Hi, I'd like you to take on a driverless battery sweeper for plazas, campuses and shopping streets. The customers are cleaning contractors who run the machines themselves and repair them in their own depots. Worn sweeping parts must therefore come off on site with hand tools, and two people must be able to push a dead machine aside. One attendant empties it alone, without lifting more than 25 kg.

It should sweep at least 1.3 m wide and take dust, leaves, cans and small bottles up to 80 mm thick. It holds 55 kg of litter, at least 100 litres, and works six hours on a charge, keeping the dust down all that time. It travels at 5 km/h between jobs and climbs 15 % ramps fully loaded. Some dead ends are tight, so it has to turn right round inside a circle 3.6 m across. Gates are 1.6 m wide. Keep it under 2.1 m long, 1.6 m high and 550 kg empty, so that it fits the vans and their tail lifts. It works in rain and from 0 to 40 °C. The depots already have 50 A chargers for 51.2 V lithium packs, and it has to use those.

There will be people and children all round it. It must stop when it touches anyone, at the front or in reverse, and the stop functions need performance level d. We'll build about 150 a year. As you know, we're a sheet-metal and welding shop that builds small vehicles. Small tools are fine, but we have no press or mould for a large panel, and only a small crew to put machines together.

The designer's answer:

**What the brief comes to in newtons**

I budget 470 kg empty. My sum of the parts comes out nearer 489 kg, so I size on 570 kg with 55 kg of litter and 25 kg of water. On a 15 % ramp that needs 570 × 9.81 × 0.148 = 830 N, plus about 110 N of rolling drag. About half the weight rests on the front of the machine, some 2.8 kN. For a hard turn or a kerb I add half of that sideways at the ground.

**Three wheels and two rear motors**

The 3.6 m circle decides the layout. Four wheels with 50° of lock on a 1 m wheelbase need about 4.8 m. One steered front wheel with a differential behind does best with the inner rear wheel standing still, and still needs 3.65 m. With a motor on each rear wheel and 90° of steering each way, the machine turns about the middle of its rear axle. The farthest point is then the bumper's corner at 1.63 m, so the circle is 3.3 m.

Three wheels also stand firm on uneven paving without suspension. They tip sooner: with the centre of gravity midway between the axles and an assumed 0.6 m high, at a cross slope of about 42 %.

Each rear wheel needs 940 N × 0.15 m / 2 = 70 N m on the ramp, and its 600 W geared motor gives 88 rated and 150 peak. At the motor's rated 3000 rpm the 50:1 gearbox gives 3.4 km/h, which is the climbing speed. On the flat the motor may run faster, to 6 km/h. The 2.5 N m spring brakes hold 125 N m at each wheel, against 124 N m needed for the whole machine.

The half shafts are C45, 25 mm at the hub. With 1.5 kN up and 0.75 kN sideways the bending is 137 N m at the hub's keyway, or about 110 MPa. The sharp shoulder at the bearing beside it takes 147 N m, reversing as the wheel turns, and needs a fillet and a fatigue sum before release.

**The steered wheel**

Turning a standing 90 mm tyre under 2.8 kN takes about 0.8 × 2800 × 0.09 / 4 = 50 N m. The steering gearmotor gives 86. The fork hangs on a 40 mm S355 kingpin in two taper roller bearings. A side load of 1.4 kN, 350 mm below the lower bearing's shoulder, bends it to 78 MPa. The hub's two 6004 bearings are the tight spot: the same case puts 4.5 kN on one of them, against a static rating of 5 kN. A bump that doubles the load would exceed it, so the hub must get taper roller bearings 32004: the same 20 × 42 mm, rated about 27 kN, but 3 mm wider and in need of seals.

**A roller, because suction eats the battery**

Suction alone would need a pipe of about 150 mm to pass an 80 mm bottle. At 40 m/s and 4 kPa that is 2.8 kW, or 17 kWh a shift. A 700 mm roller does the lifting with a 450 W motor. It turns at 510 rpm through a 50:150 belt and throws litter over its top into the rear hopper. The fan then only draws dust through 5 m² of pleated filter, at 170 W. The hood's front edge stands 110 mm high, and its rubber skirt is slit into fingers up to 104 mm, so the bottles pass under it.

**Side brushes that give way**

Two 580 mm brushes feed the roller. Each hangs on a trailing arm of 8 mm S355, which a spring swings 22° outward and a kerb can push 25° inward. Swung out they sweep about 1490 mm.

Both arms ride on one beam with two 25 mm guide rods. A fixed height would lose contact as the bristles wear, so the beam floats in a 34 mm slot in its actuator's eye. The beam and its load weigh about 29 kg. Two long springs carry about 72 N each, which leaves some 70 N on each brush. At a friction of 0.4 that drags with 8 N m, which is the gearmotor's whole rating; its peak is 20. That leaves no margin over six hours, so a stronger gearmotor must be chosen.

**A hopper one person can empty**

A bag of 55 kg is too heavy to lift out, and a high-tipping hopper needs lift arms and a drive. I let the hopper leave by itself. It is a welded scoop of 3 mm aluminium holding about 125 L, and its ledges lie on rollers that slope 10°. Unlatched, it pulls with (55 + 13) × 9.81 × sin 10° = 116 N at most. Its centre passes the last roller at about 235 mm, so the rear wheels touch first; after 317 mm it has dropped 55 mm and stands on all four. Let go, its 68 kg could reach the attendant's shins at 1 m/s, so before release it must get a brake that frees it only while a handle is squeezed. The slope also takes it off both seals at once. The attendant wheels it away and tips it on its nose, at an estimated 180 N.

**Frame and covers for 150 a year**

The frame is laser-cut S235 plate and sawn tube, welded. The two rails are 40 × 60 × 3 tube. Half the loaded weight in the middle of the 1 m wheelbase gives 77 MPa in each. Repeated plates serve both sides where they can.

Large curved covers are vacuum-formed from 3 mm ABS, which needs a one-sided tool. You have none that large, so a forming shop has to be found and its price asked. That asks for one direction of pull, tapered sides and rounded edges. Flat panels are folded sheet, and only small caps and pods are injection-moulded. ABS grows more than steel: over 520 mm and 40 K the difference is 1.6 mm. The roof's holes therefore float 1.75 mm each way on flanged sleeves.

**Stopping at a touch**

The bumper carries two contact edges and swings back about 45 mm. The edges lead the sensor hood by 28 mm. Near people the safety monitor allows 0.2 m/s: 50 ms of reaction and 3 m/s² of braking make 10 + 7 = 17 mm. In reverse the limit is 0.15 m/s, with edges on the hopper and both rear corners. Edges and stop buttons have two channels into a safety controller or its monitor. The controller then takes the torque off the drives, opens two contactors in series and drops the brakes.

**Power, leads and water**

Two bought 25.6 V packs in series hold 6.5 kWh. Motors, drives, lidars, cameras and computers are bought too. Leads pass the deck in grommets, with free loops to each moving arm. The fork's two leads lie in 1.75 loose turns round the steering housing, so they open and close through 180° of steering. Two nozzles use 0.14 L/min. A level switch stops the pump with about 3.5 L left in the 25 L tank, so the rest lasts six hours if they spray 40 % of the time.

**Building and mending**

The order is: welded frame, wheels and steering, roller, brush beam from below, filter and tank, upper frame with its electrical panels, then the upper covers, the hopper, the lower covers and the bumper. Each side brush comes off with one M8 screw. The roller comes out to the left after two cover screws, four door screws and a hand knob.

**Check against the brief**

- Swept width: met, about 1490 mm with the brushes out.
- Litter to 80 mm, 55 kg, 100 L: volume met; 55 kg met on the track rollers, where the last two carry 34 kg each and are rated 50; 80 mm missed. The hood passes 80 mm, and with fully worn brushes the beam's two spring lugs still clear 85 mm; set 7 mm lower they would hang to 78 mm and could catch a bottle. But the brake beside the front wheel hangs down to 68 mm. A bottle can catch there, so pick-up is to be tested, as is how full the hopper packs. The brake must shrink to 130 mm across, which leaves 150 - 65 = 85 mm. Whether so small a brake still goes round the 56 mm hub has to be checked, and the stopping distance with a weaker brake worked out.
- Six hours: not shown even with a new battery run quite flat, 6500 Wh / 1080 W = 6.0 h on an estimated draw; missed as the battery ages. To last until a fifth of its capacity is gone, it must hold 1080 × 6 / 0.8 = 8100 Wh when new: two packs of 160 Ah, which cost about 17 kg, more room and 3.2 h of charging. That leaves only 1% over, so the 1080 W, my estimate, must be measured before the size is settled.
- Dust: water lasts six hours at 40 % spraying; the effect is to be tested.
- 5 km/h: met, 6 km/h on the flat.
- 15 % ramp: torque met. The rear tyres need a grip of about 0.34, to be tested on wet stone.
- Turning circle: met, 3.3 m.
- Gate: met, about 1370 mm across the brushes straight ahead.
- Length, height, mass: met at 1895 mm, 1410 mm and about 489 kg, which is 19 kg over my own budget. The larger packs make it about 506 kg.
- Emptying without lifting 25 kg: met by estimate; the tipping force is to be tested. Letting the hopper out safely is missed until it has its brake, which must hold the 116 N in the wet too and still has to be designed.
- Hand-tool changes: met for brushes and roller. Reaching the rubber flaps' M6 screws and nuts on site is to be tried. A battery pack weighs 32.5 kg, or about 41 kg at 160 Ah, and needs two people.
- Pushing a dead machine: all three brakes have hand releases; gearbox drag and turning the steered wheel by hand are to be tested.
- Rain and 0 to 40 °C: to be tested. The cover seams shed rain but not a pressure jet.
- Chargers: voltage and current met, about 2.5 h at 50 A, or 3.2 h with the larger packs. Whether their plugs fit the socket and its pilot contact is still to be asked.
- 150 a year with a small crew: not shown; the hours for welding and assembly have to be worked out.
- Stop on touch, level d: missed at the outer sides, where the brushes and the roof's wings reach past the contact edges and feel nothing. Contact edges must cover both before release; what they cost in width and at kerbs has to be tried. Elsewhere the safety controller and its monitor are rated for it; stopping distance and the whole chain are to be validated.

The board that drives the lift and swing actuators is meant for single strokes, not continuous running; its heat in the closed box at 40 °C has to be worked out.

The model doesn't have the changes named above yet: it still has the smaller battery packs, the weaker brush gearmotors and front hub bearings and the larger front-wheel brake, and it lacks the half shafts' fillets, the hopper's brake and the contact edges over the side brushes and the roof's wings.

design.py (build123d, millimetres) builds the pieces and their assembly, and ends with product, the parts list, where each made piece names the folder of its shop programs. Its other words: bodies: what moves as one, the first standing still; joins: how the copies of a body hold; joints: a tree, each at 0 in the pose drawn; stops: copies that meet at the end of a range; loops: pins that close a linkage; couples: gears, screws, belts and cables; followers: pushed along until they touch; rolls: how it runs on the floor; springs: their two ends; cables: drawn only; order: each copy with the way it comes from, and how far; show: about six seconds of the product at work; along: threaded on before the wire is fixed; bends: pressed aside as the other moves; carries: the load of its use; yearly: how many are made in a year; spec: the ratings, loads, sizes and flows of such a product; drives: what moves each axis; tools: tool points with their payload. Part 1 of 7:

FILE: design.py
"""Driverless plaza sweeper: three wheels, two side brushes, an overthrow roller and a rear hopper.

x is across, y runs rearward from the nose, z is up. Covers and one-off frame plates are drawn on the
vehicle's datum, as body parts are; turned, bought and repeated pieces stand on their own origins.
"""
import math
from collections import namedtuple
from functools import cache

from build123d import *


UP, DOWN, RIGHT, LEFT, FRONT, BACK = (0, 0, 1), (0, 0, -1), (1, 0, 0), (-1, 0, 0), (0, -1, 0), (0, 1, 0)
SIDES = (1, -1)  # right, left
CUT, KEEP = Mode.SUBTRACT, Mode.INTERSECT
Coil = namedtuple("Coil", "d wire turns free fitted")

# ---- Body
MID_Y = 870  # the rear cheeks are the front ones, turned about this station
SIDE_X, SKIRT_X = 515, 560
WALL, COVER_R, GAP, COVER_HOLE = 3, 16, 3, 6.5  # formed ABS, its edge radius, the seams, holes that let it be set on M5 screws
WAIST_Z, CREASE_Z, BELT_Z, TOP_Z = 445, 549, 917, 1076
SECTION = [(487, WAIST_Z), (SIDE_X, CREASE_Z), (SIDE_X, BELT_Z), (503, 1011), (379, 1086), (325, 1092)]  # x, z
CHIN, KNEE, BROW = (218, 0, CREASE_Z), (318, 12, CREASE_Z), (318, 12, 985)
TEMPLE, JAW, CROWN = (SIDE_X, 125, BELT_Z), (SIDE_X, 172, CREASE_Z), (379, 190, 1086)
LAMP_FACET = (BROW, TEMPLE, CROWN)
CHEEK_FACETS = [(CHIN, KNEE, BROW), (KNEE, BROW, TEMPLE), (KNEE, TEMPLE, JAW), (CHIN, KNEE, (218, 24, WAIST_Z)),
                (KNEE, JAW, (487, 182, WAIST_Z)), ((218, 0, 975), (318, 12, 975), (218, 16, 1012)),
                ((218, 16, 1012), (318, 28, 1012), (325, 205, 1092)), LAMP_FACET]
CHEEK_SEAM = ((215, 0), (SIDE_X, 550))  # the upright plane of the cheek's rim
SONAR_PADS = [((292, 19, 478), 7, 38), ((423, 110, 480), 42, 34)]  # middle, turn outward, length inward
AMBER_XZ, AMBER_TURN, AMBER_SIZE = (422, 1002), 14, (74, 78, 24)
SIDE_POD_AT, SIDE_POD_W = (SIDE_X, 330, 843), 64
SIDE_POD_PROFILE = [(0, -0.5), (6, 0), (41, 58), (14, 71.5), (0, 72)]  # out, up
DOOR_Y0, DOOR_Y1, DOOR_TOP, DOOR_R, DOOR_RIM_X = 345, 435, 858, 70, 488  # front edge at the bottom and at the top
DOOR_HINGE_Y, DOOR_HINGE_OUT, DOOR_LOCK_YZ, DOOR_OPEN = (680, 1060), 7, (665, 600), 100
FASCIA_Y, FASCIA_Z0, FASCIA_Z1, FASCIA_END = -35, 202, 439, 210
FASCIA_PLAN = [(300, FASCIA_Y, 330), (511, 82, 90)]
FASCIA_SLOPE = ((0, FASCIA_Y, 336), (100, FASCIA_Y, 336), (0, 14, FASCIA_Z1))
EYE_FACET = ((290, 16, FASCIA_Z1), (492, 142, FASCIA_Z1), (340, -11, 318))
EYE_XZ, EYE_OUTLINE = (357, 372), [(288, 335, 7), (366, 334, 18), (416, 416, 12), (356, 406, 60)]
NOTCH_HALF, NOTCH_TOP, NOTCH_DEPTH = 214, 246, 13
DISH_HALF, DISH_Z, DISH_DEPTH, DISH_R = (226, 212, 283), 344, 14, 60  # between the lamps: half widths of its foot, its floor and its rim
FLARE = ((SIDE_X, 130), (SKIRT_X, 1000))
SKIRT_Z0, SKIRT_END_X, TAIL_Y, ARCH_R, SKIRT_R = 120, 368, 1724, 178, 12
SKIRT_TAIL = [(SKIRT_X, TAIL_Y - 66), (SKIRT_X - 50, TAIL_Y - 9), (SKIRT_END_X, TAIL_Y)]
SKIRT_STEP, RELIEF_Y = (590, 680), 50  # behind RELIEF_Y the lower edge rises with the brush's tilt, clear of a disc that is lifted and afloat
SLEEVE_HOLE, SLEEVE_FLANGE = 12, 1.5  # on its 7 sleeves a skirt floats 2.5 each way, for heat and weld tolerance
STAY_Y, STAY_Z, STAY_HALF, STAY_SCREW, ACCESS_TOP = (698, 1210), 150, 38, 20, 345  # the roller's cover lies between the left stays

# ---- Black panels, hatch and sensor pod
PANEL_T, PANEL_Y, PANEL_HALF, PANEL_END, TOP_HALF = 1.5, 10, 243, 360, 332
PANEL_PROFILE = [(34, 446), (PANEL_Y, 555), (PANEL_Y, 965), (22, 1000), (195, TOP_Z), (PANEL_END, TOP_Z)]  # y, z
PANEL_FLANGE_Z = (565, 955)
HATCH_HALF, HATCH_Z0, HATCH_SLOPE, HATCH_GAP = 198, 625, 118, 2.5
HATCH_PIVOT, HATCH_LUG_X, HATCH_OPEN = (113, 1024), 185, 90
PIVOT_D, DOOR_PLATE = 16, (480, 68, 3)
LOUVRE_L, LOUVRE_W, LOUVRE_H, LOUVRE_PITCH, LOUVRE_Z, LOUVRES = 196, 14, 7, 19.5, 708, 8
LOCK_Z, CAMERA_Z, LOCK_GRIP, LOCK_CAM, LOCK_CRANK, LOCK_RAMP, KEY_SLOT = 659, 891, 30.2, 45, 4, (16, 4), (7.8, 2.3)
LIGHT_BAR, LIGHT_BAR_UP, LIGHT_SCREW_X = (333, 36), 58, 179
LEDS, LED_PITCH, END_LENS, END_LENS_X = 10, 16, (52, 16), 120
POD_HALF, POD_Y, POD_H, POD_BOTTOM, POD_LIDAR_Y = 89, (-106, 76), 75, 955, -48  # y and height on the hatch's slope
POD_WALL, POD_SHELF, POD_BRACKET, DRAFT = 2.5, -14, (140, 3), 1.5  # the shelf lies under the pod's top
ANTENNA_Y, AERIAL_AT = 280, (150, 1010)
STEM_HOLE, BUTTON_HOLE, LOCK_HOLE, LEAD_HOLE, LENS_HOLE = 16.5, 22.3, 19.2, 14, 18  # M16 stems, IEC 60947 buttons, cam locks, leads, camera modules
STOP_AT, REAR_STOP_AT, BUTTON_AT = (215, 1230), (52, -90), (60, 1330)  # stops on the top cover and the rear hatch; keys for reset and brake release
SEAL_W, SEAL_H, SEAL_WALL, TOP_GAP = 14, 11.5, 2, 2  # D-profiles
BROW_SEAL, SHOULDER_SEAL_Y, DOOR_SEAL_L = ((237, 20), (326, 180)), 198, 720
CHIN_W, CHIN_Z = 124, (939, 963)

# ---- Roof
ROOF_Y, ROOF_MID, ROOF_LEAN, ROOF_R = 561, 750, 3, 9  # face of the front plate
ROOF_TOP = [(0, 1277), (112, 1277), (182, 1265), (283, 1193), (434, 1193), (603, 1085)]
ROOF_CREASE = [(112, 1271), (272, 1160), (421, 1160)]
ROOF_EDGE = [(102, 1241, 8), (259, 1131), (417, 1129, 8), (543, 1044), (603, 1076)]
ROOF_CHAMFER_Y, ROOF_WALL = 618, 2.9
SOFFIT = [(235, TOP_Z), (275, TOP_Z), (275, 1109), (384, 1109), (521, 1026), (596, 1069)]
ROOF_PLATE_TOP = [(562, 1049.5), (560, 1060), (418, 1153), (268, 1153), (108, 1264)]
ROOF_SCREW_XZ = [(156, 1216), (268, 1142), (418, 1141), (520, 1072)]
ROOF_HOLE, ROOF_FLANGE = 10.5, (18, 1)  # on its sleeves the shell floats 1.75 each way; 40 K asks for 1.6
DISPLAY, DISPLAY_Z, DISPLAY_EARS, BEZEL_W = (225, 76), 1179, 10, 3.5
WINDOW_TAPE = (6, 1)  # width, thickness; it lets the acrylic pane grow on the steel plate
LIDAR_Y, BRIDGE_Z, LIDAR_Z, LIDAR_D, LIDAR_H = 680, 1258, 1288, 100, 92
PEDESTAL, LIDAR_HOLE, CAP_D, CAP_RIM, HEIGHT = (168, 122, 1298), LIDAR_D + 5, 185, 5, 1410

# ---- Bumper
BUMPER_Y, BUMPER_Z = -95, (128, 183)  # its edges stand 28 to 41 ahead of the sensor hood
BUMPER_WEB = [(422, BUMPER_Y, 140), (466, -19)]
BUMPER_BOLT_X, BUMPER_BOLT_Z, TIER_T, CARRIER_T = 327, 144, 6, 10
UPPER_TIER = [(421, -117, 190), (519, 1)]  # front edge of each plate, from the middle out
LOWER_TIER = [(109, -111, 900), (416, -133, 175), (525, -5)]
UPPER_EDGE_D, LOWER_EDGE_D = 17, 23
# The bumper swings back 45 against 110 to 300 N. Near anything the safety monitor allows 0.2 m/s, from which the machine stops in 17.
# In reverse it allows 0.15 m/s, a stop in 12; the tail's edges stand 14 behind all that is rigid.
BUMPER_PIVOT, BUMPER_STOP, BUMPER_SWING, CARRIER_Y = (22, 345), (16, 260), 13, BUMPER_Y + 3 + CARRIER_T
BUMPER_SPRING, BUMPER_SPRING_Z = Coil(d=38, wire=3.5, turns=10, free=148, fitted=100), 155
BUMPER_PLAY = 2.5  # on each side of an arm, between its hanger and its cheek
TAIL_EDGE, TAIL_EDGE_HALF, TAIL_EDGE_Z, CORNER_EDGE_Z, CORNER_EDGE_WRAP = 30, 305, 94, 139, 38

# ---- Chassis
RAIL_W, RAIL_H, RAIL_WALL, TUBE_WALL, TUBE_R = 40, 60, 3, 2, 4
RAIL_X0, RAIL_Y0, RAIL_Z0 = 364, 100, 400
RAIL_X1, DECK_Z0, DECK_T = RAIL_X0 + RAIL_W, RAIL_Z0 + RAIL_H, 3
DECK_Z = DECK_Z0 + DECK_T
CROSS_Y = (120, 340, 560, 820, 1125)
DECK_CORNER = [(300, 40), (484, 200)]
GROMMET_AT, GROMMET_HOLE, SMALL_GROMMET_HOLE, LOOM_HOLE = [(300, 190), (328, 612), (438, 1265)], 46, 20, 70
PLATE_T = 6
PLATE_X = RAIL_X0 - PLATE_T  # inner face of the side plates
CHAMBER_Y0, CHAMBER_Y1, CHAMBER_Z0, CHAMBER_T = 860, 1145, 70, 3
CHAMBER_NOSE = [(800, 110), (800, 145), (CHAMBER_Y0, 205)]  # high enough for a bottle, and so far ahead that the folded flap misses the roller
MOUTH_HALF, MOUTH_Z = 280, (215, 385)
FRONT_FLAP_T, FLAP_FINGERS, SLIT_W, SLIT_TOP, SIDE_FLAP_Y = 3, 12, 3, 104, (795, 1160)
FLAP_T, FLAP_SCREW_Z, FLAP_PITCH, SIDE_FLAP_PITCH, STRIP_W = 4, 80, 320, 105, 22
HANGER_X, LUG_T, LUG_H, LUG_W = 160, 8, 45, 26
HANGER_HEAD = [(36, 290, 40), (RAIL_Y0, 385, 10), (RAIL_Y0, 452), (55, 452, 10), (-8, 335, 30)]
BUMPER_ARM_X = HANGER_X + LUG_T + BUMPER_PLAY
BRACKET_Y, BRACKET_Z, BRACKET_T = 1565, 355, 5
TUBE, POST_X, POST_Y, POST_TOP, CLEAT_Z = 30, 232, 55, 960, (680, 880)
HOOP_Y, HOOP_X, HOOP_R, FOOT_T = (245, 590, 1150, 1495), 467, 100, 6
STRINGER_X, STRINGER_Y0, SIDE_RAIL_Z = 255, 215, 883
HOOP_TOP = TOP_Z - PANEL_T - TUBE
HOOP_H = HOOP_TOP - TUBE / 2 - DECK_Z - FOOT_T

# ---- Wheels and steering
WHEEL_D, WHEEL_W, WHEEL_DISC, WHEEL_PCD, WHEEL_PILOT, HUB_D = 300, 90, (8, 13), 85, 56, 110
AXLE_Y, AXLE_Z, STEER_Y, AXLE_PLATE_T = 1450, WHEEL_D / 2, 450, 15
HUB_X = RAIL_X1 + AXLE_PLATE_T
HUB_BEARINGS, HUB_SEAL, HUB_NOSE, HUB_FACE, HUB_END = (8, 50), 68, 66, 96, 104  # outward from the axle plate
FLANGE_T, HUB_SCREW_R, GEAR_SCREW, GEAR_W = 11, 50, 50, 86
FORK_HALF, FORK_W, FORK_T, CROWN_T, FORK_TOP = 85, 110, 8, 15, 326
STOP_R, STOP_T, STOP_POST_D, STOP_POST_L, STEER_RANGE = 85, 12, 20, 85, 90
BRAKE_D, BRAKE_L, BRAKE_DISC, BRAKE_FLATS = 165, 77.3, (56.3, 66.3), 50  # from the fork leg inward
STEER_PLATE_Z, STEER_SCREW_R, TAPER_Z, STEER_HOUSING_D, SOCKET_ROOM = 450, 55, (350, 423), 88, 76  # a socket of 70 reaches the kingpin's nut
KINGPIN_D, TAPER_D, TAPER_T, CUP_T, ABUTMENT = 40, 68, 19, 14.5, (50, 2)  # ISO 355: 32008
KINGPIN_SEAL = (65, 80, 8)  # DIN 3760; its lip passes the lower cone's rollers
KINGPIN_THREAD, KINGPIN_FILLET, KINGPIN_SLIP = (114, 130), 1, 0.02  # the upper cone slides (g6), so that the nut sets the preload
B6206, B6204, B6004 = (30, 62, 16), (20, 47, 14), (20, 42, 12)  # ISO 15: bore, outside, width
KEY_8, KEY_6 = (8, 7, 32, 4), (6, 6, 14, 3.5)  # DIN 6885 A: width, height, length, depth in the shaft
HALF_SHAFT_KEYS, KINGPIN_KEY, ROLLER_KEY = (-50, 84), 182, 81
FRONT_HUB_HALF, MOTOR_END = 40, 195
SLIP, TIGHT, SNUG, KNURL = 0.04, 0.014, 0.02, 0.08  # off a sliding shaft; on a journal (m5); off a bearing seat (N6); over a knurl
BUSH_TIGHT, BUSH_PLAY = 0.08, 0.12  # pressed in, a bush's bore closes by the first and keeps the second (E10)

# ---- Side brushes
BRUSH_D, BRUSH_DISC, BRUSH_H, BRUSH_X, BRUSH_TILT = 580, 404, 100, 400, 3
ARM_Y, ARM_L, ARM_Z, ARM_T, ARM_KINK, ARM_TAIL = 120, 160, 136, 8, 66, 50
BRUSH_LEAN = 50  # the kink is skewed, so that the brush's low point lies this far outward from straight ahead
BRUSH_LIFT, BRUSH_WEAR = 60, 40  # up, and down into hollows and as the bristles wear
BEAM_Z0, BEAM_Z, SWING_OUT, SWING_IN = 154, 162, 22, 25
RIB_H, BEAM_NOTCH_Y, GUIDE_D = 40, 168, 25
GUIDE_X, GUIDE_Y, GUIDE_Z, SLEEVE_D = 125, 170, (350, 470), 38  # lifted and afloat, the rods rise beside the board's cover
BOSS_L, BUSH_FLANGE, BRUSH_DROP, BRUSH_SCREW = 48, 1.5, 24, 32
LIFT_Y, LIFT_TOP = RAIL_Y0 + RAIL_W + LUG_H, 440
REACH_X, ANCHOR_X, POST_D, SPRING_Z, NOZZLE_AT, NOZZLE_BORE = 350, 120, 16, 212, (78, -10), 0.3
REACH_STROKE = ARM_TAIL * math.sin(math.radians(SWING_OUT))
# Tension springs: free and fitted lengths lie between the anchors' near faces; the hooks reach 29 further round the posts, 11 into the eyes.
ARM_SPRING = Coil(d=24, wire=3.5, turns=48, free=177, fitted=BRUSH_X - ANCHOR_X - POST_D)  # 215 N swung out, 345 N pushed in
BALANCE_AT, EYE_BOLT, HOOK_HOLE, HOOK_EDGE = (55, 220, 147), (8, 18, 9, 60), 9, 10  # DIN 444: thread, eye, thickness, length
# Two soft springs pull where the beam's weight and the brushes' load balance, so the rods run free. They leave 70 N on each new brush
# and 52 N on a worn one; the eye bolts set that by 8 N each way.
BALANCE_SPRING = Coil(d=32, wire=2.5, turns=30, free=110, fitted=273)
SPRING_GROOVES = (SPRING_Z - BEAM_Z, SPRING_Z - ARM_Z - ARM_T)  # the same post stands on the beam and on the arm
BRUSH_PEG_R, BRUSH_KEY, BRUSH_MOTOR_H = 28, -13, 165
ACTUATOR_IN, EYE_W, FLOAT = 205, 19.6, 34  # eye to eye, drawn in; the rod's eye is a slot, in which the brushes float on the ground

# ---- Roller
ROLLER_L, ROLLER_D, ROLLER_Y, ROLLER_ROWS = 700, 250, 1000, 10
ROLLER_AT, ROCKER_AT, MOTOR_AT = (ROLLER_Y, ROLLER_D / 2), (770, 190), (690, 290)
ROCKER_X0, ROCKER_X1, ROCKER_RANGE = 382, 390, (-5, 14.5)  # a roller worn to 230 still follows a hollow of 7
CRANK_X, ROCKER_HUB, ROCKER_KEY, SET_SCREW_X = 367, (45, 44), 392, 402
DOWEL_D, DOWEL_R, KNOB_R = 10, (45, 130), 88  # up the crank
HORN_AT, ROLLER_ACTUATOR_L, ROLLER_STROKE = (ROCKER_AT[0], RAIL_Z0 - LUG_H), 250 + FLOAT, (-41, 14)
BELT_SLOT = (-22, 16)  # the motor slides out to tension the belt, and in to lay it on (ISO 155)
PULLEY_X, BELT_X, PULLEY_L, PULLEYS = 418, 436, 27, (50, 150)  # ISO 4183 Z grooves, pitch diameters
BELT, GROOVE_DEPTH = (10, 6, 2), 9  # width, height, top over the pitch line
GROOVES = ((34, 9.7), (38, BELT[0]))  # angle and top width: ISO 4183 closes the groove to 34 degrees on pulleys up to 80
CORE_BORE, PLUG_L, ROLLER_MOTOR_L, GUARD_POST = 70, 35, 170, (25, 45)
GUARD_H = sum(GUARD_POST) + WALL
ROLLER_SCREW_R, MOTOR_SCREW_R, DRIVE_SLOT = 37, 46, (12.4, 15)

# ---- Hopper, filter, water and battery
# The hopper is a welded scoop, open at the top and in front. Its ledges run down a slope of rollers, away from both seals, until it stands
# on its own wheels. It is wheeled away and stood on its nose like a barrow: the litter slides over the ramp and stays behind.
HOPPER_Y, HOPPER_Z, HOPPER_HALF, HOPPER_T, HOPPER_R = (1161, TAIL_Y), (CHAMBER_Z0, 441), (310, PLATE_X - 5), 3, 4
RAMP_L, SILL_H, RIM_W, BACK_HALF = 110, 40, 50, SKIRT_END_X - 6
HOPPER_SLOPE, LEDGE_Z, TRACK_Y, TRACK_ROLLER_D, HOPPER_RAIL = 10, 230, (1200, 1360, 1520, 1680), 40, (10, 30)  # LEDGE_Z: over the last roller
LEAD_IN_Y, LEAD_IN_Z = (1690, 1716), 300
CENTRING_Y, CENTRING_Z, CENTRING_D, CENTRING_TIP = (1185, 1620), 355, 16, 3.5  # four nylon cones, set after coating, centre it between the side plates
BIN_AXLE_Y, BIN_CLEAR, BIN_WHEEL_X, BIN_WHEEL_D, WELL_R, STUB_L = (1350, 1620), 55, 277, 75, 44, 25  # on the move its wheels pass over a hump of 50
BIN_AXLE_Z = BIN_CLEAR + BIN_WHEEL_D / 2
BULB_W, MOUTH_SEAL_H, TOP_SEAL_H, SEAL_LAND = 20, 14, 20, 16  # as they sit; free, the seals stand 6 and 8 past the hopper's faces
GRIP_AT, GRIP_PLATE, GRIP_SCREWS, BAIL = (200, 385), (140, 90, 2), (90, 54), (120, 62, 8, 9)  # bail: width, length, rod, height of its axis
LATCH_AT, LATCH_LUG_Y, LATCH_CAM, BUFFER_X = (336, 168), 1700, (40, 20, 4), 382
LATCH_GRIP = TAIL_Y - LATCH_LUG_Y + LUG_T
DUST_PORT = (320, 440)
FILTER_Y, FILTER, FILTER_RIM, FILTER_Z, FILTER_TOP, HOOD_TOP = 1415, (330, 500), (392, 556), 585, 594, 705  # filter and hood pass the rear hatch
FAN_AT, FAN_INLET, FAN_SCREW_R, FAN_H, FAN_SPOUT, SHAKER_Z = (-45, 1470), 130, 85, 140, 215, 36
MOUNT_H, BEATER_Y, PLEAT_TOP = 20, 133, 6  # on its rubber mounts the shaker swings 0.5 at 5 g, and two bars beat the pleats
DUCT, DUCT_Z, TRAY_FLANGE = (212, 172, 34.5), 774, 13
TANK_AT, TANK, ROTO_WALL, STRAP_Y, STRAP_RECESS = (0, 955), (310, 300, 305), 5, (849, 1061), 14
FILLER_AT, FILLER_D, FILLER_THREAD, SPIGOT_L, HOSE_WALL = (-40, 1005), 38, 48, 40, 4  # a deck filler for a hose of 1 1/2 inch
HOSE_Z = (DECK_Z + TANK[2] + 8, TOP_Z - 20)
VENT_AT, OVERFLOW_X, DRAIN_AT, DRAIN_D = (70, 890), 180, (140, 765), 9
STRAP = (25, 2, 5, 28)  # width, thickness, bend radius, foot
BATTERY, BATTERY_AT, BATTERY_FOOT = (200, 400, 315), (303, 1385), 25  # two packs stand over the driven wheels, for grip
PUMP_AT, WASHER_T = (230, 290), 1.6
ISOLATOR_AT, CHARGE_AT, CHARGE_NOSE, CHARGE_PORT = (-420, 395), (445, 503), (44, 26), 52  # the isolator is inside the left door; the socket looks through the right one

# ---- Electrical panels. Each unit: width, height, depth, then x and z on its panel
CONTROL_Y, CONTROL_Z, POWER_Y, POWER_Z, BOARD_PANEL_T = 222, (556, 925), 613, (750, 925), 8
PANEL_SCREW_Z, UNIT_FLANGE = (590, 775, 905), 5
CONTROL_UNITS = {"Computer": (240, 150, 70, 0, 825), "Ethernet switch": (110, 80, 35, -250, 850), "Router": (110, 80, 35, 250, 850),
                 "Inertial unit": (100, 70, 35, 270, 700), "Sonar unit": (150, 70, 35, -270, 700), "Speaker": (100, 100, 50, -385, 840)}
POWER_UNITS = {"Traction drive": (170, 120, 55, 355, 838), "Steering drive": (80, 120, 40, 222, 838), "Sweeping drive": (150, 120, 50, 99, 838),
               "Contactor": (150, 120, 60, -59, 838), "Fuse": (48, 120, 35, -160, 838), "Converter 24 V": (100, 120, 45, -236, 838),
               "Converter 12 V": (100, 120, 45, -344, 838), "Safety controller": (290, 120, 45, 0, 838), "Safety monitor": (170, 120, 45, -290, 838)}
SOCKETS = {  # from left to right, as one faces the unit
    "Computer": ("speaker", "network", "12 V", "pod 2", "pod 3", "wing 2", "CAN", "rear camera", "display", "wing 1", "pod 4", "pod 1", "camera", "position"),
    "Ethernet switch": ("12 V", "roof lidar", "router", "near lidar", "computer"),
    "Router": ("network", "aerial 2", "aerial 1", "12 V"),
    "Inertial unit": ("computer", "antenna 1", "antenna 2"),
    "Sonar unit": ("near", 4, 3, 2, 1, 6, 5, 7, 8, "CAN"),
    "Speaker": ("in",),
    "Traction drive": ("motor 1", "encoder 1", "motor 2", "encoder 2", "STO", "48 V", "CAN", "speed"),
    "Steering drive": ("motor", "encoder", "CAN", "CAN out", "STO", "48 V"),
    "Sweeping drive": ("roller", "brush 1", "CAN out", "shaker", "fan", "battery", "CAN", "STO", "brush 2", "48 V"),
    "Contactor": ("minus", "traction", "steering", "coils", "sweeping", "brakes", "plus", "charge", "24 V", "12 V"),
    "Fuse": ("charge", "in", "out"),
    "Converter 24 V": ("48 V", "out"),
    "Converter 12 V": ("48 V", "computer", "switch", "router", "roof lidar", "near lidar"),
    "Safety controller": ("monitor", "edge 2", "brake 2", "brake 3", "stop 2", "48 V", "Contactor", "key 2", "CAN", "enable", "key 1", "stop 3",
                          "Sweeping drive", "Steering drive", "Traction drive", "stop 1", "brake 1", "edge 1"),
    "Safety monitor": ("corner 2", "hopper", "release 2", "near", "release 1", "release 3", "corner 1", "pilot", "speed", "controller"),
}
BOARD_PLUGS = (("corner 2", "sonar", "corner 3", "safety", "level", "24 V", "computer", "drives", "bar 2", "corner 4", "corner 1"),
               ("lift 2", "reach 2", "limit 2", "lamp 2", "bar 1", "enable", "pump", "lamp 1", "limit 1", "reach 1", "lift 1"))  # top, bottom
PLUG_PITCH, PLUG_Y = 17.5, 57
BOARD_BOX, BOARD_BOX_RIM, GASKET_T = (226, 144, 40), (272, 170), (3, 2)  # the gasket free and squeezed
BOARD, BOARD_HOLES, BOARD_Z, STANDOFF = (200, 130, 1.6), (188, 76), 645, 10


# ======== Drawing aids ========

def path(corners, closed=False):
    """Lines through corners (u, v) or (u, v, radius)."""
    points, runs = [Vector(c[0], c[1]) for c in corners], []
    for k, (corner, p) in enumerate(zip(corners, points)):
        if len(corner) < 3 or not corner[2]:
            runs.append([p])
            continue
        a, b = (points[k - 1] - p).normalized(), (points[(k + 1) % len(points)] - p).normalized()
        half, r = math.acos(a.dot(b)) / 2, corner[2]
        runs.append([p + a * (r / math.tan(half)), p + (a + b).normalized() * (r / math.sin(half) - r), p + b * (r / math.tan(half))])
    edges = []
    for run, following in zip(runs, runs[1:] + [runs[0] if closed else None]):
        if len(run) == 3:
            edges.append(Edge.make_three_point_arc(*run))
        if following and (following[0] - run[-1]).length > 1e-6:
            edges.append(Edge.make_line(run[-1], following[0]))
    return Wire(edges)


def outline(*corners):
    return Face(path(corners, closed=True))


def mirrored(half):
    return [(-c[0], *c[1:]) for c in reversed(half) if c[0]] + list(half)


def symmetric(*half):
    return outline(*mirrored(half))


def window(u0, u1, v0, v1, r=0):
    return outline((u0, v0, r), (u1, v0, r), (u1, v1, r), (u0, v1, r))


def oblong(w, h, r=0, at=(0, 0)):
    return window(at[0] - w / 2, at[0] + w / 2, at[1] - h / 2, at[1] + h / 2, r)


def disc(d, at=(0, 0)):
    return Face(Wire.make_circle(d / 2, Plane((*at, 0))))


def beside(corners, t):
    """The line that runs t to the left of an open one, with concentric arcs."""
    points = [Vector(c[0], c[1]) for c in corners]
    ways = [(b - a).normalized() for a, b in zip(points, points[1:])]
    moved = []
    for c, p, a, b in zip(corners, points, ways[:1] + ways, ways + ways[-1:]):
        q = p + Vector(-a.Y - b.Y, a.X + b.X) * (t / (1 + a.dot(b)))
        moved.append((q.X, q.Y, c[2] - t * math.copysign(1, a.cross(b).Z)) if len(c) > 2 else (q.X, q.Y))
    return moved


def folded(corners, t, r=None):
    """Section of a bent sheet: one face follows the corners, the metal lies to their left; r is the inside radius."""
    line = [corners[0]]
    for a, b, c in zip(corners, corners[1:], corners[2:]):
        turns_left = (b[0] - a[0]) * (c[1] - b[1]) > (b[1] - a[1]) * (c[0] - b[0])
        line.append(b if len(b) > 2 else (*b, (r or t) + t * turns_left))
    line.append(corners[-1])
    return outline(*line, *reversed(beside(line, t)))


def across(x0, x1, sketch, mode=Mode.ADD):
    """Extrudes a (y, z) sketch from x0 to x1."""
    extrude(Plane.YZ.offset(x0) * sketch, x1 - x0, dir=RIGHT, mode=mode)


def along(y0, y1, sketch, mode=Mode.ADD):
    """Extrudes an (x, z) sketch from y0 to y1."""
    extrude(Plane.XZ.offset(-y0) * sketch, y1 - y0, dir=BACK, mode=mode)


def upright(z0, z1, sketch, mode=Mode.ADD, on=Location()):
    """Extrudes an (x, y) sketch from z0 to z1 of the place "on"."""
    extrude(on * Pos(0, 0, z0) * sketch, z1 - z0, dir=Plane(on).z_dir, mode=mode)


def turned(*corners, on=Location(), mode=Mode.ADD):
    """Revolves corners (diameter, z) or (diameter, z, chamfer) about z."""
    points, profile = [Vector(c[0] / 2, c[1]) for c in corners], []
    for k, (c, p) in enumerate(zip(corners, points)):
        profile += [p + (q - p).normalized() * c[2] for q in (points[k - 1], points[(k + 1) % len(points)])] if len(c) > 2 else [p]
    domed(*[(p.X, p.Y) for p in profile], on=on, mode=mode)


def domed(*corners, on=Location(), mode=Mode.ADD):
    """Revolves corners (radius, z) or (radius, z, fillet) about z."""
    revolve(on * (Plane.XZ * outline(*corners)), Axis(on.position, Plane(on).z_dir), mode=mode)


def seat(at, way, x=None):
    """A place whose z points the given way."""
    return Plane(origin=at, z_dir=way, x_dir=x or (BACK if abs(Vector(way).X) > 0.999 else None)).location


def ring(place, r, count=4, start=0):
    return [place * Rot(0, 0, start + 360 * k / count) * Pos(r, 0, 0) for k in range(count)]


def corners_of(place, w, h):
    return [place * Pos(i * w / 2, j * h / 2, 0) for i in SIDES for j in SIDES]


def bore(places, d, depth, above=0.0):
    """Holes down from each place."""
    add([Solid.make_cylinder(d / 2, depth + above, Plane(p * Pos(0, 0, -depth))) for p in places], mode=CUT)


def facet(points, inside):
    """The plane through three points, facing away from a point inside."""
    a, b, c = map(Vector, points)
    normal = (b - a).cross(c - a).normalized()
    return Plane(origin=a, z_dir=normal if normal.dot(a - Vector(inside)) > 0 else -normal)


def lengthwise(section):
    """Facets that run along y through the (x, z) corners of a section."""
    return [((a[0], 0, a[1]), (a[0], 100, a[1]), (b[0], 0, b[1])) for a, b in zip(section, section[1:])]


def plumb(plan):
    """Upright facets through the (x, y) corners of a plan."""
    return [((*a, 0), (*a, 100), (*b, 0)) for a, b in zip(plan, plan[1:])]


def both_sides(facets):
    return facets + [[(-x, y, z) for x, y, z in f] for f in facets]


def faceted(core, facets, inside, r, inset):
    """A convex body cut from the core by the facets, its edges rounded to r; inset gives the inner face of its wall."""
    for points in facets:
        core = core.split(facet(points, inside).offset(-r), Keep.BOTTOM)
    return core.solid().offset_3d([], r - inset, kind=Kind.ARC)


def stock(x0, x1, y0, y1, z0, z1):
    return Solid.make_box(x1 - x0, y1 - y0, z1 - z0, Plane((x0, y0, z0)))


def on_facet(points, x, z):
    """The place on a front facet at that x and z, its y up the slope."""
    plane = facet(points, BODY_MIDDLE)
    n, o = plane.z_dir, plane.origin
    return seat((x, o.Y - (n.X * (x - o.X) + n.Z * (z - o.Z)) / n.Y, z), n, Vector(UP).cross(n))


def on_panel(k, distance, x=0):
    """The place on flat k of the black panel, that far up from its lower corner."""
    a, b = (Vector(x, *c) for c in PANEL_PROFILE[k:k + 2])
    way = (b - a).normalized()
    return seat(a + way * distance, Vector(RIGHT).cross(way), RIGHT)


def other_side(place):
    p, flip = Plane(place), lambda v: Vector(-v.X, v.Y, v.Z)
    return seat(flip(p.origin), flip(p.z_dir), -flip(p.x_dir))


def pair(*places):
    return [*places, *map(other_side, places)]


def and_turned(*places):
    return [*places, *(HALF_TURN * p for p in places)]


def four(*places):
    """Front right, front left, rear left, rear right."""
    return and_turned(*pair(*places))


def yz(place):
    return place.position.Y, place.position.Z


# ======== Places ========

DATUM, FLIP, BODY_MIDDLE = Location(), Rot(180, 0, 0), (0, MID_Y, 600)
HALF_TURN = Pos(0, 2 * MID_Y, 0) * Rot(0, 0, 180)
ROOF_TURN = Pos(0, 2 * ROOF_MID, 0) * Rot(0, 0, 180)
ROOF_FACE = Pos(0, ROOF_Y, TOP_Z) * Rot(90 - ROOF_LEAN, 0, 0) * Pos(0, -TOP_Z, 0)  # x across, y up, z forward
SEAM_WAY = (Vector(CHEEK_SEAM[1]) - Vector(CHEEK_SEAM[0])).normalized()
CHEEK_RIM = seat((*CHEEK_SEAM[0], 0), SEAM_WAY.cross(Vector(UP)), SEAM_WAY)  # z is the pull of the forming tool
OPENING_TOP = DOOR_TOP + 6
SHOULDER_WAY = (Vector(SECTION[-1][0], 0, SECTION[-1][1]) - Vector(SIDE_X, 0, OPENING_TOP)).normalized()
SHOULDER_RIM = seat((SIDE_X, MID_Y, OPENING_TOP), Vector(BACK).cross(SHOULDER_WAY), BACK)
FLARE_WAY = (Vector(FLARE[1]) - Vector(FLARE[0])).normalized()
SKIRT_SEAM = seat(Vector(*FLARE[0], BRACKET_Z) + FLARE_WAY * (FASCIA_END - FLARE[0][1]), FLARE_WAY.cross(Vector(UP)), FLARE_WAY)

SONARS = [Pos(at) * Rot(0, 0, turn) * Rot(90, 0, 0) for at, turn, _ in SONAR_PADS]
AMBER = on_facet(LAMP_FACET, *AMBER_XZ) * Rot(0, 0, -AMBER_TURN)
EYE = on_facet(EYE_FACET, *EYE_XZ)
SIDE_POD = seat(SIDE_POD_AT, RIGHT)
POD_LENS = Pos(0, 29, 23.5) * Rot(math.degrees(math.atan2(35, 58)), 0, 0)  # on the pod's under face
STOP_BUTTONS, BUTTONS = [*pair(Pos(*STOP_AT, TOP_Z)), HALF_TURN * on_panel(3, *REAR_STOP_AT)], pair(Pos(*BUTTON_AT, TOP_Z))
BROW_WAY = Vector(BROW_SEAL[1]) - Vector(BROW_SEAL[0])
BROW_SEALS = four(on_panel(3, 0) * seat(Vector(BROW_SEAL[0]) + BROW_WAY / 2, UP, BROW_WAY))
LOOM_WAYS = {"lidar": (0, 2, 6), "lidar supply": (-14, -18, 4), "display": (14, -18, 5), "wing 1": (24, 0, 3), "wing 2": (-24, 0, 3)}  # x, y, lead
DOOR_HINGES = [seat((SIDE_X, y, DOOR_TOP + GAP), RIGHT) for y in DOOR_HINGE_Y]
DOOR_LOCK = seat((SIDE_X, *DOOR_LOCK_YZ), RIGHT, FRONT)
HATCH_LOCK = seat((0, PANEL_Y, LOCK_Z), FRONT, DOWN)
HATCH_PIVOTS = four(seat((POST_X - TUBE / 2, *HATCH_PIVOT), RIGHT))
CAMERA = seat((0, PANEL_Y, CAMERA_Z), FRONT, RIGHT)
LIGHT, HATCH_GROMMET = on_panel(0, LIGHT_BAR_UP), on_panel(3, 35)
COWL_SEAM = Plane(on_panel(3, HATCH_SLOPE + HATCH_GAP) * Rot(-90, 0, 0))
ISOLATOR, CHARGE_SOCKET = Pos(*ISOLATOR_AT, DECK_Z), Pos(*CHARGE_AT, DECK_Z) * Rot(0, 0, 180)
CHARGE_INLET = seat((-34, 0, 28), LEFT)  # on the socket's box
ANTENNA, AERIALS = Pos(0, ANTENNA_Y, TOP_Z), pair(Pos(*AERIAL_AT, TOP_Z))
POD_SEAT = on_panel(3, 0)
POD_TOP = POD_SEAT * Pos(0, POD_LIDAR_Y, POD_H)
NEAR_LIDAR = POD_TOP * Pos(0, 0, POD_SHELF - POD_BRACKET[1])
WING_WAY = Vector(SOFFIT[-1][0] - SOFFIT[-2][0], 0, SOFFIT[-1][1] - SOFFIT[-2][1]).normalized()
WING_CAMERA = seat(Vector(SOFFIT[-2][0], ROOF_MID, SOFFIT[-2][1]) + WING_WAY * 55, Vector(BACK).cross(WING_WAY), BACK)

REAR_HUBS = [seat((s * HUB_X, AXLE_Y, AXLE_Z), (s, 0, 0), FRONT) for s in SIDES]
TRACTION = [seat((s * RAIL_X1, AXLE_Y, AXLE_Z), (-s, 0, 0), FRONT) for s in SIDES]
FRONT_HUB, KINGPIN, STEERING = seat((0, STEER_Y, AXLE_Z), RIGHT), Pos(0, STEER_Y, 0), Pos(0, STEER_Y, DECK_Z)
WHEELS = [*(p * Pos(0, 0, HUB_FACE - WHEEL_DISC[0]) for p in REAR_HUBS), FRONT_HUB]
STEER_STOPS = [seat((s * STOP_R, STEER_Y - STOP_POST_D / 2 - 2, 382), BACK, LEFT) for s in SIDES]
FRONT_BRAKE = FRONT_HUB * Pos(0, 0, -FORK_HALF)
FRONT_RELEASE, REAR_RELEASE, RELEASE_SWITCH = seat((5 - BRAKE_D / 2, 0, 24), LEFT, DOWN), Pos(MOTOR_END + 20, 0, 10) * FLIP, Pos(12, 0, 14)  # on the brakes; from a lever

ARMS = [Pos(s * BRUSH_X, ARM_Y, ARM_Z) for s in SIDES]
ARM_BEND = Pos(0, ARM_KINK, 0) * Rot(0, 0, BRUSH_LEAN)
ARM_TILT = ARM_BEND * Rot(BRUSH_TILT, 0, 0) * ARM_BEND.inverse()
ARM_HEAD = ARM_TILT * Pos(0, ARM_L, 0)  # under the right gearmotor
BRUSH_HEADS = pair(ARMS[0] * ARM_HEAD)
NOZZLES = pair(ARMS[0] * Pos(*NOZZLE_AT, ARM_T) * Rot(0, 0, 35))
BOSS_Z = ARM_T + BUSH_FLANGE
PIN_TOP = BOSS_Z + BOSS_L + BUSH_FLANGE + 0.7
TAIL_POST_Y = ARM_Y - ARM_TAIL
REACHES = [Pos(s * REACH_X, TAIL_POST_Y, BEAM_Z) * Rot(0, 0, 90 - 90 * s) for s in SIDES]
GUIDES = [Pos(s * GUIDE_X, GUIDE_Y, 0) for s in SIDES]
LIFT_ACTUATOR = seat((0, LIFT_Y, LIFT_TOP), DOWN, BACK)
LIFT_ACTUATOR_L = LIFT_TOP - BEAM_Z0 + LUG_W / 2
ROLLER_ACTUATOR = seat((-ROCKER_X0 - 10, HORN_AT[0] - ROLLER_ACTUATOR_L, HORN_AT[1]), BACK, DOWN)
ACTUATOR_PINS = [seat((p * Pos(0, 0, z)).position - Vector(head) * 10, head, way)  # on the lug's face, x toward its root
                 for p, z, head, way in ((LIFT_ACTUATOR, 0, RIGHT, FRONT), (ROLLER_ACTUATOR, 0, LEFT, UP), (LIFT_ACTUATOR, LIFT_ACTUATOR_L, RIGHT, FRONT),
                                         (ROLLER_ACTUATOR, ROLLER_ACTUATOR_L, LEFT, DOWN))]
BALANCES = pair(Pos(*BALANCE_AT))
EYE_BOLT_HOLES = pair(Pos(*BALANCE_AT[:2], DECK_Z))
BUMPER_PINS = pair(*[seat((HANGER_X + LUG_T, *at), RIGHT) for at in (BUMPER_PIVOT, BUMPER_STOP)])
BUMPER_SEATS = [seat((0, CARRIER_Y, BUMPER_SPRING_Z), BACK), seat((0, CARRIER_Y + BUMPER_SPRING.fitted, BUMPER_SPRING_Z), FRONT)]

BELT_WAY = Vector(0, *ROLLER_AT) - Vector(0, *MOTOR_AT)
ROLLER_ENDS = [seat((0, *ROLLER_AT), (s, 0, 0)) for s in SIDES]
ROCKER_ENDS = [seat((0, *ROCKER_AT), (s, 0, 0)) for s in SIDES]
DOWELS = [seat((-ROCKER_X0, ROCKER_AT[0], ROCKER_AT[1] + r), LEFT) for r in DOWEL_R]
IDLER_KNOB = seat((-ROCKER_X1, ROCKER_AT[0], ROCKER_AT[1] + KNOB_R), LEFT)
ROCKER_SHAFT = seat((0, *ROCKER_AT), RIGHT, DOWN)  # its key points down
MOTOR_AXIS = seat((0, *MOTOR_AT), RIGHT, BELT_WAY.normalized())
FLAPS = [seat((0, y, z), FRONT, RIGHT) for y, z in ((CHAMBER_NOSE[0][0] - CHAMBER_T, CHAMBER_NOSE[0][1] + STRIP_W / 2), (CHAMBER_Y1, FLAP_SCREW_Z))]
SIDE_FLAPS = pair(seat((RAIL_X0 + CHAMBER_T, ROLLER_Y, FLAP_SCREW_Z), RIGHT))

FEET = [p for y in HOOP_Y for p in (Pos(HOOP_X, y, DECK_Z), Pos(-HOOP_X, y, DECK_Z) * Rot(0, 0, 180))]
POSTS = [p * Rot(0, 0, 180 * (k % 2)) for k, p in enumerate(four(Pos(POST_X, POST_Y, DECK_Z)))]
CLEATS = four(*[seat((POST_X + TUBE / 2 + PANEL_T, POST_Y, z), UP, RIGHT) for z in CLEAT_Z])
CLEATS = [p * Rot(0, 180, 0) if k // 2 % 2 else p for k, p in enumerate(CLEATS)]
FASCIA_CLEATS = [Pos(s * HANGER_X, FASCIA_Y + WALL, 290) * Rot(0, 90 - 90 * s, 0) for s in SIDES]
BRACKETS, REAR_STAYS = ([Pos(s * (SKIRT_X - WALL), y, BRACKET_Z) * Rot(0, 0, 90 - 90 * s) for s in SIDES] for y in (BRACKET_Y, STAY_Y[1]))
FRONT_STAY_FACE = SKIRT_SEAM * Pos((STAY_Y[0] - FASCIA_END) / FLARE_WAY.Y, 0, 0)
FRONT_STAY = Pos((FRONT_STAY_FACE * Pos(0, 0, -WALL)).position)
SEAM_BRACKET = Pos((SKIRT_SEAM * Pos(0, 0, -WALL)).position)
HOOPS = [Pos(0, y, DECK_Z + FOOT_T) * Rot(0, 0, 180 * (k % 2)) for k, y in enumerate(HOOP_Y)]
STRINGERS = [Pos(s * STRINGER_X, MID_Y, HOOP_TOP + TUBE / 2) for s in SIDES]
SIDE_RAIL = Pos(HOOP_X + TUBE, MID_Y, SIDE_RAIL_Z)
GROMMETS = pair(*[Pos(x, y, DECK_Z) for x, y in GROMMET_AT])
TRACK = Pos(0, TRACK_Y[-1], LEDGE_Z) * Rot(-HOPPER_SLOPE, 0, 0)  # the plane of the hopper's ledges; y is its way out
TRACK_ROLLERS = pair(*[TRACK * seat((PLATE_X - HOPPER_RAIL[0], y - TRACK_Y[-1], -TRACK_ROLLER_D / 2), LEFT) for y in TRACK_Y])
BIN_WHEELS = pair(*[seat((BIN_WHEEL_X, y, BIN_AXLE_Z), RIGHT) for y in BIN_AXLE_Y])
HOPPER_RUN = BIN_CLEAR / math.sin(math.radians(HOPPER_SLOPE))  # until its wheels meet the ground
ROLLER_MOTOR, GUARD_POSTS = MOTOR_AXIS * Pos(0, 0, ROCKER_X0), [MOTOR_AXIS * Pos(x, 0, ROCKER_X1) for x in (85, 250)]
BATTERY_POLES = [Pos(x, -60, BATTERY[2] + 16) for x in (-69, -23, 23, 69)]  # plus, data in, data out, minus
LOCKS = [*and_turned(HATCH_LOCK), *and_turned(DOOR_LOCK)]
LATCHES = [seat((s * LATCH_AT[0], TAIL_Y, LATCH_AT[1]), BACK, (s, 0, 0)) for s in SIDES]  # shut, the cams point outward
COUPLERS = [seat((-LATCH_AT[0], y, TAIL_EDGE_Z), way) for y, way in ((LATCH_LUG_Y, BACK), (TAIL_Y - HOPPER_T, FRONT))]  # on the frame, on the hopper
CENTRINGS = pair(*[seat((PLATE_X, y, CENTRING_Z), LEFT) for y in CENTRING_Y])
BUFFERS = pair(seat((BUFFER_X, LATCH_LUG_Y, CORNER_EDGE_Z), BACK))  # they back the skirts' tails
TAIL_WAY = (Vector(SKIRT_TAIL[1]) - Vector(SKIRT_TAIL[2])).normalized()
CORNER_LEADS = pair(seat(Vector(*SKIRT_TAIL[2], CORNER_EDGE_Z) + TAIL_WAY * 70, TAIL_WAY.cross(Vector(UP))))
HANDLES = [seat((s * GRIP_AT[0], TAIL_Y, GRIP_AT[1]), BACK, LEFT) for s in SIDES]
FILTER_SEAT, FAN, GLAND = Pos(0, FILTER_Y, FILTER_TOP), Pos(*FAN_AT, HOOD_TOP), Pos(100, 1260, HOOD_TOP)
SHAKER_FRAME, MOUNTS = FILTER_SEAT * Pos(0, 0, MOUNT_H), corners_of(FILTER_SEAT, 100, 460)
SHAKER = SHAKER_FRAME * Pos(0, 0, CHAMBER_T)
SPOUT, DUCT_SEAT = FAN * seat((70, FAN_SPOUT, 44.5), BACK, LEFT), seat((0, 2 * MID_Y - PANEL_Y - PANEL_T, DUCT_Z), FRONT, RIGHT)
TANK_SEAT, PUMP, BATTERY_SEATS = Pos(*TANK_AT, DECK_Z), Pos(*PUMP_AT, DECK_Z), pair(Pos(*BATTERY_AT, DECK_Z))
FILLER, NECK, VENT = Pos(*FILLER_AT, TOP_Z), *(TANK_SEAT.inverse() * Pos(*at, DECK_Z + TANK[2]) for at in (FILLER_AT, VENT_AT))
OVERFLOW = Pos(OVERFLOW_X, VENT_AT[1], DECK_Z)
RELIEF_VALVE = seat((-43, 28, 32), BACK, RIGHT)  # on the pump
LEVEL_SWITCH, OUTLET, RETURN = (seat((x, -TANK[1] / 2, z), FRONT, RIGHT) for x, z in ((100, 45), (-100, 32), (-20, 32)))
CHAIN = seat((-RAIL_X0, 1560, 198), LEFT, DOWN)
UNITS = {name: seat((u[3], CONTROL_Y, u[4]), FRONT, RIGHT) for name, u in CONTROL_UNITS.items()}
UNITS |= {name: seat((u[3], POWER_Y, u[4]), BACK, LEFT) for name, u in POWER_UNITS.items()}
UNITS |= {name: UNITS[name] * Pos(0, 0, -BOARD_PANEL_T) * Rot(0, 180, 0) for name in ("Safety controller", "Safety monitor")}  # on the panel's front
BOARD_SEAT = seat((0, CONTROL_Y, BOARD_Z), FRONT, RIGHT)
COVER_SEAT = BOARD_SEAT * Pos(0, 0, GASKET_T[1])
BOARD_POSTS = [Pos(x * BOARD_HOLES[0] / 2, y * BOARD_HOLES[1] / 2, 0) for x in (-1, 0, 1) for y in SIDES]

def lifted(places, z):
    return [p * Pos(0, 0, z) for p in places]


def unit_screws(units):
    return [UNITS[name] * Pos(0, s * (u[1] / 2 + 9), UNIT_FLANGE) for name, u in units.items() for s in SIDES]


def on_stays(y, z):
    """On the skirts' outside over the four stays, y from their middles away from their webs: right and left in front, then behind."""
    return pair(FRONT_STAY_FACE * Pos(y, z - BRACKET_Z, 0)) + [p * seat((WALL, y, z - BRACKET_Z), RIGHT) for p in REAR_STAYS]


def door_screws(s):
    return [seat((s * (RAIL_X0 + CHAMBER_T), ROLLER_Y + k * 158, z), (s, 0, 0)) for k in SIDES for z in (112, 284)]


# Each set of screws: head, thread, length, and the places where the heads bear.
SCREWS = {
    "hub housings": ("Cap", 8, 20, [q for p in lifted(REAR_HUBS, FLANGE_T) for q in ring(p, HUB_SCREW_R)]),
    "traction": ("Cap", 8, 20, [q for p in lifted(TRACTION, FLANGE_T) for q in corners_of(p, 2 * GEAR_SCREW, 2 * GEAR_SCREW)]),
    "steering gear": ("Cap", 8, 25, corners_of(STEERING * Pos(0, 0, FLANGE_T), 2 * GEAR_SCREW, 2 * GEAR_SCREW)),
    "front brake": ("Cap", 8, 20, corners_of(FRONT_BRAKE * Pos(0, 0, -FORK_T) * FLIP, 70, 70)),
    "steering housing": ("Cap", 8, 20, ring(KINGPIN * Pos(0, 0, STEER_PLATE_Z - FLANGE_T) * FLIP, STEER_SCREW_R)),
    "hub ends": ("Cap", 10, 20, lifted(REAR_HUBS, HUB_END + 4)),
    "front axle": ("Cap", 10, 20, lifted([FRONT_HUB], FORK_HALF + FORK_T + 4)),
    "guide rods": ("Cap", 10, 20, [p * FLIP for p in lifted(GUIDES, BEAM_Z0)]),
    "wheels": ("Cap", 10, 16, [q for p in lifted(WHEELS, WHEEL_DISC[1]) for q in ring(p, WHEEL_PCD / 2, start=45)]),
    "arm pins": ("Cap", 8, 16, lifted(ARMS, PIN_TOP + 3)),
    "brushes": ("Cap", 8, 30, [p * FLIP for p in lifted(BRUSH_HEADS, -BRUSH_DROP - 18)]),
    "brush motors": ("Cap", 6, 16, [q for p in lifted(BRUSH_HEADS, ARM_T + 10) for q in corners_of(p, 2 * BRUSH_SCREW, 2 * BRUSH_SCREW)]),
    "reach": ("Cap", 6, 12, [p * Pos(x, y, 4) for p in REACHES for x, y in ((-20, 21), (-105, -21))]),
    "roller housings": ("Cap", 6, 16, [q for p in lifted(ROLLER_ENDS, ROCKER_X1 + 8) for q in ring(p, ROLLER_SCREW_R, start=45)]),
    "roller ends": ("Cap", 8, 16, lifted(ROLLER_ENDS, PULLEY_X + PULLEY_L + 3)),
    "roller motor": ("Cap", 8, 20, ring(MOTOR_AXIS * Pos(0, 0, ROCKER_X1 + WASHER_T), MOTOR_SCREW_R, start=45)),
    "motor pulley": ("Cap", 8, 16, lifted([MOTOR_AXIS], PULLEY_X + PULLEY_L + 3)),
    "belt guard": ("Button", 5, 10, lifted(GUARD_POSTS, GUARD_H + WALL)),
    "drive door": ("Button", 6, 10, door_screws(1)),
    "idler door": ("Button", 6, 10, door_screws(-1)),
    "roller cover": ("Button", 6, 12, lifted(on_stays(STAY_SCREW, (SKIRT_Z0 + ACCESS_TOP) / 2)[1::2], WASHER_T)),
    "front flap": ("Button", 6, 20, [FLAPS[0] * Pos(k * FLAP_PITCH, 0, FRONT_FLAP_T + CHAMBER_T) for k in (-1, 0, 1)]),
    "rear flap": ("Button", 6, 20, [FLAPS[1] * Pos(k * FLAP_PITCH, 0, -CHAMBER_T) * FLIP for k in (-1, 0, 1)]),
    "side flaps": ("Button", 6, 20, [p * Pos(k * SIDE_FLAP_PITCH, 0, FLAP_T + CHAMBER_T) for p in SIDE_FLAPS for k in SIDES]),
    "chain": ("Button", 6, 10, lifted([CHAIN], 2)),
    "handles": ("Button", 6, 16, [q for p in HANDLES for q in corners_of(p * Pos(0, -12, GRIP_PLATE[2]), *GRIP_SCREWS)]),
    "filter hood": ("Cap", 6, 20, corners_of(FILTER_SEAT * Pos(0, 0, WALL + WASHER_T), FILTER_RIM[0] - 28, 400)),
    "shaker frame": ("Button", 6, 10, lifted(MOUNTS, MOUNT_H + CHAMBER_T)),
    "shaker": ("Button", 6, 20, [SHAKER_FRAME * Pos(0, s * 42, 0) * FLIP for s in SIDES]),
    "fan": ("Button", 6, 12, ring(FAN * Pos(0, 0, -WALL - WASHER_T) * FLIP, FAN_SCREW_R, start=45)),
    "straps": ("Cap", 6, 16, [Pos(TANK_AT[0] + s * (TANK[0] / 2 + 18), y, DECK_Z + 2) for y in STRAP_Y for s in SIDES]),
    "services": ("Cap", 6, 16, [p * Pos(0, s * 43, 4) for p in (ISOLATOR, CHARGE_SOCKET) for s in SIDES]),
    "pump": ("Cap", 6, 16, [PUMP * Pos(s * 80, 0, 4) for s in SIDES]),
    "battery": ("Cap", 8, 20, [p * Pos(s * 40, -BATTERY[1] / 2 - 13, 6) for p in BATTERY_SEATS for s in SIDES]),
    "feet": ("Cap", 8, 20, [p * Pos(-42, s * 16, FOOT_T) for p in FEET for s in SIDES]),
    "control panel": ("Button", 5, 20, [seat((s * HOOP_X, CONTROL_Y, z), FRONT) for s in SIDES for z in PANEL_SCREW_Z]),
    "power panel": ("Button", 5, 20, [seat((s * HOOP_X, POWER_Y, z), BACK) for s in SIDES for z in PANEL_SCREW_Z[1:]]),
    "control units": ("Button", 5, 12, unit_screws(CONTROL_UNITS)),
    "power units": ("Button", 5, 12, unit_screws(POWER_UNITS)),
    "board": ("Button", 3, 6, [BOARD_SEAT * p * Pos(0, 0, STANDOFF + BOARD[2]) for p in BOARD_POSTS]),
    "board cover": ("Button", 5, 12, corners_of(COVER_SEAT * Pos(0, 0, WALL), BOARD_BOX_RIM[0] - 20, 120)),
    "panel tops": ("Button", 5, 12, four(Pos(STRINGER_X, PANEL_END - 25, TOP_Z))),
    "top cover": ("Button", 5, 12, four(Pos(STRINGER_X, PANEL_END + 30, TOP_Z))),
    "cleats": ("Cap", 5, 16, four(*[seat((POST_X + TUBE / 2 - RAIL_WALL, POST_Y, z), LEFT) for z in CLEAT_Z])),
    "cheeks": ("Button", 5, 16, four(*[seat((SIDE_X, y, SIDE_RAIL_Z), RIGHT) for y in (275, 505)])),
    "shoulders": ("Button", 5, 16, and_turned(*[seat((SIDE_X, MID_Y + s * 255, SIDE_RAIL_Z), RIGHT) for s in SIDES])),
    "hinges": ("Button", 5, 20, and_turned(*[p * Pos(s * 18, 22, 6) for p in DOOR_HINGES for s in SIDES])),
    "doors": ("Button", 5, 12, and_turned(*[p * Pos(s * 18, -30, -WALL - DOOR_PLATE[2]) * FLIP for p in DOOR_HINGES for s in SIDES])),
    "fascia cleats": ("Button", 6, 10, [seat((s * (HANGER_X - 3), 14, 290), (-s, 0, 0)) for s in SIDES]),
    "fascia": ("Button", 5, 12, pair(SKIRT_SEAM * Pos(-16, 0, SLEEVE_FLANGE))),
    "skirt noses": ("Button", 5, 12, pair(SKIRT_SEAM * Pos(20, 0, SLEEVE_FLANGE))),
    "skirts": ("Button", 5, 12, pair(seat((SKIRT_X + SLEEVE_FLANGE, BRACKET_Y, BRACKET_Z), RIGHT))),
    "stays": ("Button", 5, 12, [p for z in (BRACKET_Z, STAY_Z) for p in lifted(on_stays(-STAY_SCREW, z), SLEEVE_FLANGE)]),
    "bumper spring": ("Cap", 8, 12, lifted(BUMPER_SEATS, 3)),
    "bumper": ("Button", 10, 16, [seat((s * BUMPER_BOLT_X, BUMPER_Y, BUMPER_BOLT_Z), FRONT) for s in SIDES]),
    "light bars": ("Button", 5, 10, and_turned(*[LIGHT * Pos(s * LIGHT_SCREW_X, 0, 0) for s in SIDES])),
    "near lidar": ("Button", 5, 10, corners_of(POD_TOP * Pos(0, 0, POD_SHELF), 60, 44)),
    "lidar bracket": ("Button", 5, 12, corners_of(POD_SEAT * Pos(0, 33, -PANEL_T) * FLIP, 110, 20)),
    "sensor hood": ("Tapping", 4.2, 13, corners_of(NEAR_LIDAR * FLIP, 118, 44)),
    "camera pods": ("Tapping", 4.2, 13, four(*[SIDE_POD * Pos(s * 14, 18, -WALL) * FLIP for s in SIDES])),
    "roof feet": ("Cap", 5, 16, corners_of(Pos(0, ROOF_MID, TOP_Z + 2), 2 * STRINGER_X, 250)),
    "lidar cap": ("Button", 3, 6, [seat((0, LIDAR_Y + s * (LIDAR_D / 2 + 2), LIDAR_Z + LIDAR_H - 4.5), (0, s, 0)) for s in SIDES]),
